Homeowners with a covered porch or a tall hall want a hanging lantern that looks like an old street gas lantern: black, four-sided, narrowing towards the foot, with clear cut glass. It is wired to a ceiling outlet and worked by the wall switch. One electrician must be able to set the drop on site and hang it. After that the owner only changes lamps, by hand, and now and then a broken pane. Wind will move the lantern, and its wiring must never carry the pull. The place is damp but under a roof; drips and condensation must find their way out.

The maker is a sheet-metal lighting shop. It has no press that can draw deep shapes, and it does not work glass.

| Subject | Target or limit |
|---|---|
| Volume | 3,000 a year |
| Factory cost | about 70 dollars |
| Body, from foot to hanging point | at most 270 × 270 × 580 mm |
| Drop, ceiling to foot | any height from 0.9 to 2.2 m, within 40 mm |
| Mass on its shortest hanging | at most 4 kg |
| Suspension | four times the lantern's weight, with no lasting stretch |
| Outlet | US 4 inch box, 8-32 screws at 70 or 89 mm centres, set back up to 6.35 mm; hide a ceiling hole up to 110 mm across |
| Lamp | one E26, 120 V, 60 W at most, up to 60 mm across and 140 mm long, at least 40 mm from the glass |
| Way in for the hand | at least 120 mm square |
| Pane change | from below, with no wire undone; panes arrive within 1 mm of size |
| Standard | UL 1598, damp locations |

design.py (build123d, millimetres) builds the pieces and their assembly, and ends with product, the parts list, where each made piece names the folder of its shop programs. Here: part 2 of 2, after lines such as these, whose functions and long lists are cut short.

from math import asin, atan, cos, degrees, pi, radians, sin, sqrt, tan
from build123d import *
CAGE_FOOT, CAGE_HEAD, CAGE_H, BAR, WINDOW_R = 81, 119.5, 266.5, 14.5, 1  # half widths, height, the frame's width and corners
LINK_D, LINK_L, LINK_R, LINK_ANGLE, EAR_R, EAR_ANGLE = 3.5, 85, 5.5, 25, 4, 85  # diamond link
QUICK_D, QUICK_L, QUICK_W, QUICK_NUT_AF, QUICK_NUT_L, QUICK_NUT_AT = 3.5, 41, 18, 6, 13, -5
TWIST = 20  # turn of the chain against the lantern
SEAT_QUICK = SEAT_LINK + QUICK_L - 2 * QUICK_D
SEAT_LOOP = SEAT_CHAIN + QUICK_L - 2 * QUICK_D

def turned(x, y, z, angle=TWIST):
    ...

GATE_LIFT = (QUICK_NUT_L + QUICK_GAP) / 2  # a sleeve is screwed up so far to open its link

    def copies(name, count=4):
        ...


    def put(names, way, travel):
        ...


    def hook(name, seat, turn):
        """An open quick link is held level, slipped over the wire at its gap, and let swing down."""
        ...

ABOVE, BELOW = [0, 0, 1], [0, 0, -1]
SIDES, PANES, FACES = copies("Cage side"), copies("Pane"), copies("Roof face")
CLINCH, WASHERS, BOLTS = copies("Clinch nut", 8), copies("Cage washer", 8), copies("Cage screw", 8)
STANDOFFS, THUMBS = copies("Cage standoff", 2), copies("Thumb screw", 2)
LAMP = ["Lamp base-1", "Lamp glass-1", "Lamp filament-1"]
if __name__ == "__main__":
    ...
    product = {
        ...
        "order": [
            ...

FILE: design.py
            {"group": "lantern", "steps": [
                {"put": ["@face 0"]}, *[put([f"@face {k}"], turned(0, -1, 0, 90 * k), 70) for k in (1, 2, 3)], put(["Roof top-1"], ABOVE, 10),
                *[put([name], ABOVE, 15) for name in ("Earth stud-1", "@cap", "Cord grip-1")], put(["@bail"], ABOVE, 75),
                *[put(copies(name, 2), BELOW, 140) for name in ("Bail washer", "Bail lock nut")],
                *[put([name], BELOW, 140) for name in ("Cap washer-1", "Cap screw-1", *copies("Ring terminal", 2), "Toothed washer-1", "Earth nut-1")],
                put(["@holder"], BELOW, 25), put(WASHERS[:4], BELOW, 15), put(BOLTS[:4], BELOW, 15),
                put(["@cage"], BELOW, 60),
                *[{"put": [name], "path": [[0, 0, -15], turned(0, 40, 0, 180 * k), [0, 0, -CAGE_H - 15]]} for k, name in enumerate(THUMBS)],
                put(WASHERS[4:], BELOW, CAGE_H + 10), put(BOLTS[4:], BELOW, CAGE_H + 10)]},
            {"put": ["Mounting strap-1"]}, *[put([name], BELOW, 15) for name in ("Strap terminal-1", "Ground screw-1", "Ceiling nipple-1")],
            put(["Ceiling lock nut-1"], ABOVE, 12), put(["Ceiling lock nut-2"], BELOW, 25), put(["@loop"], BELOW, 20),
            put(["Ceiling cord grip-1"], ABOVE, 12), put(copies("Box screw", 2), BELOW, 50),
            put(copies("Wire connector", 3), BELOW, 60), put(["Canopy-1"], BELOW, 70), put(["Collar ring-1"], BELOW, 35),
            hook("Quick link-1", SEAT_LOOP, 90 + TWIST),
            *[{"put": [name], "in_place": "opened"} for name in copies("Chain link", 2)],  # bought linked, and hooked on
            hook("Quick link-2", SEAT_QUICK, TWIST / 2),
            {"put": ["@lantern"], "path": [[0, 0, QUICK_L / 2 + QUICK_NUT_AT - QUICK_D - LINK_D / 2], turned(-30, 0, 0, TWIST / 2)]},
            put(copies("Quick link sleeve", 2), ABOVE, GATE_LIFT),  # they come on their links, and are only screwed shut
            put(LAMP, BELOW, 260)],
        "show": [{"light": True, "seconds": 1}, {"move": {"upper link": 12, "lantern": 4}, "seconds": 1.2},
                 {"move": {"upper link": -12, "lantern": -4}, "seconds": 2}, {"move": {"upper link": 0, "lantern": 0}, "seconds": 1.5}],
        "carries": [{"on": SIDES, "newtons": 66}],  # with its own weight, four times the glazed cage
        "stands": False,
        # The canopy is squeezed between the ceiling and the collar ring
        "mounted": ["Mounting strap-1", *copies("Box screw", 2), "Canopy-1"],
        "spec": {"size": [241, 241, None], "volts": 120, "watts": 60,  # the largest lamp allowed
                 "loads": [{"on": "Roof top-1", "newtons": 141, "way": BELOW}]},  # four times the weight
    }
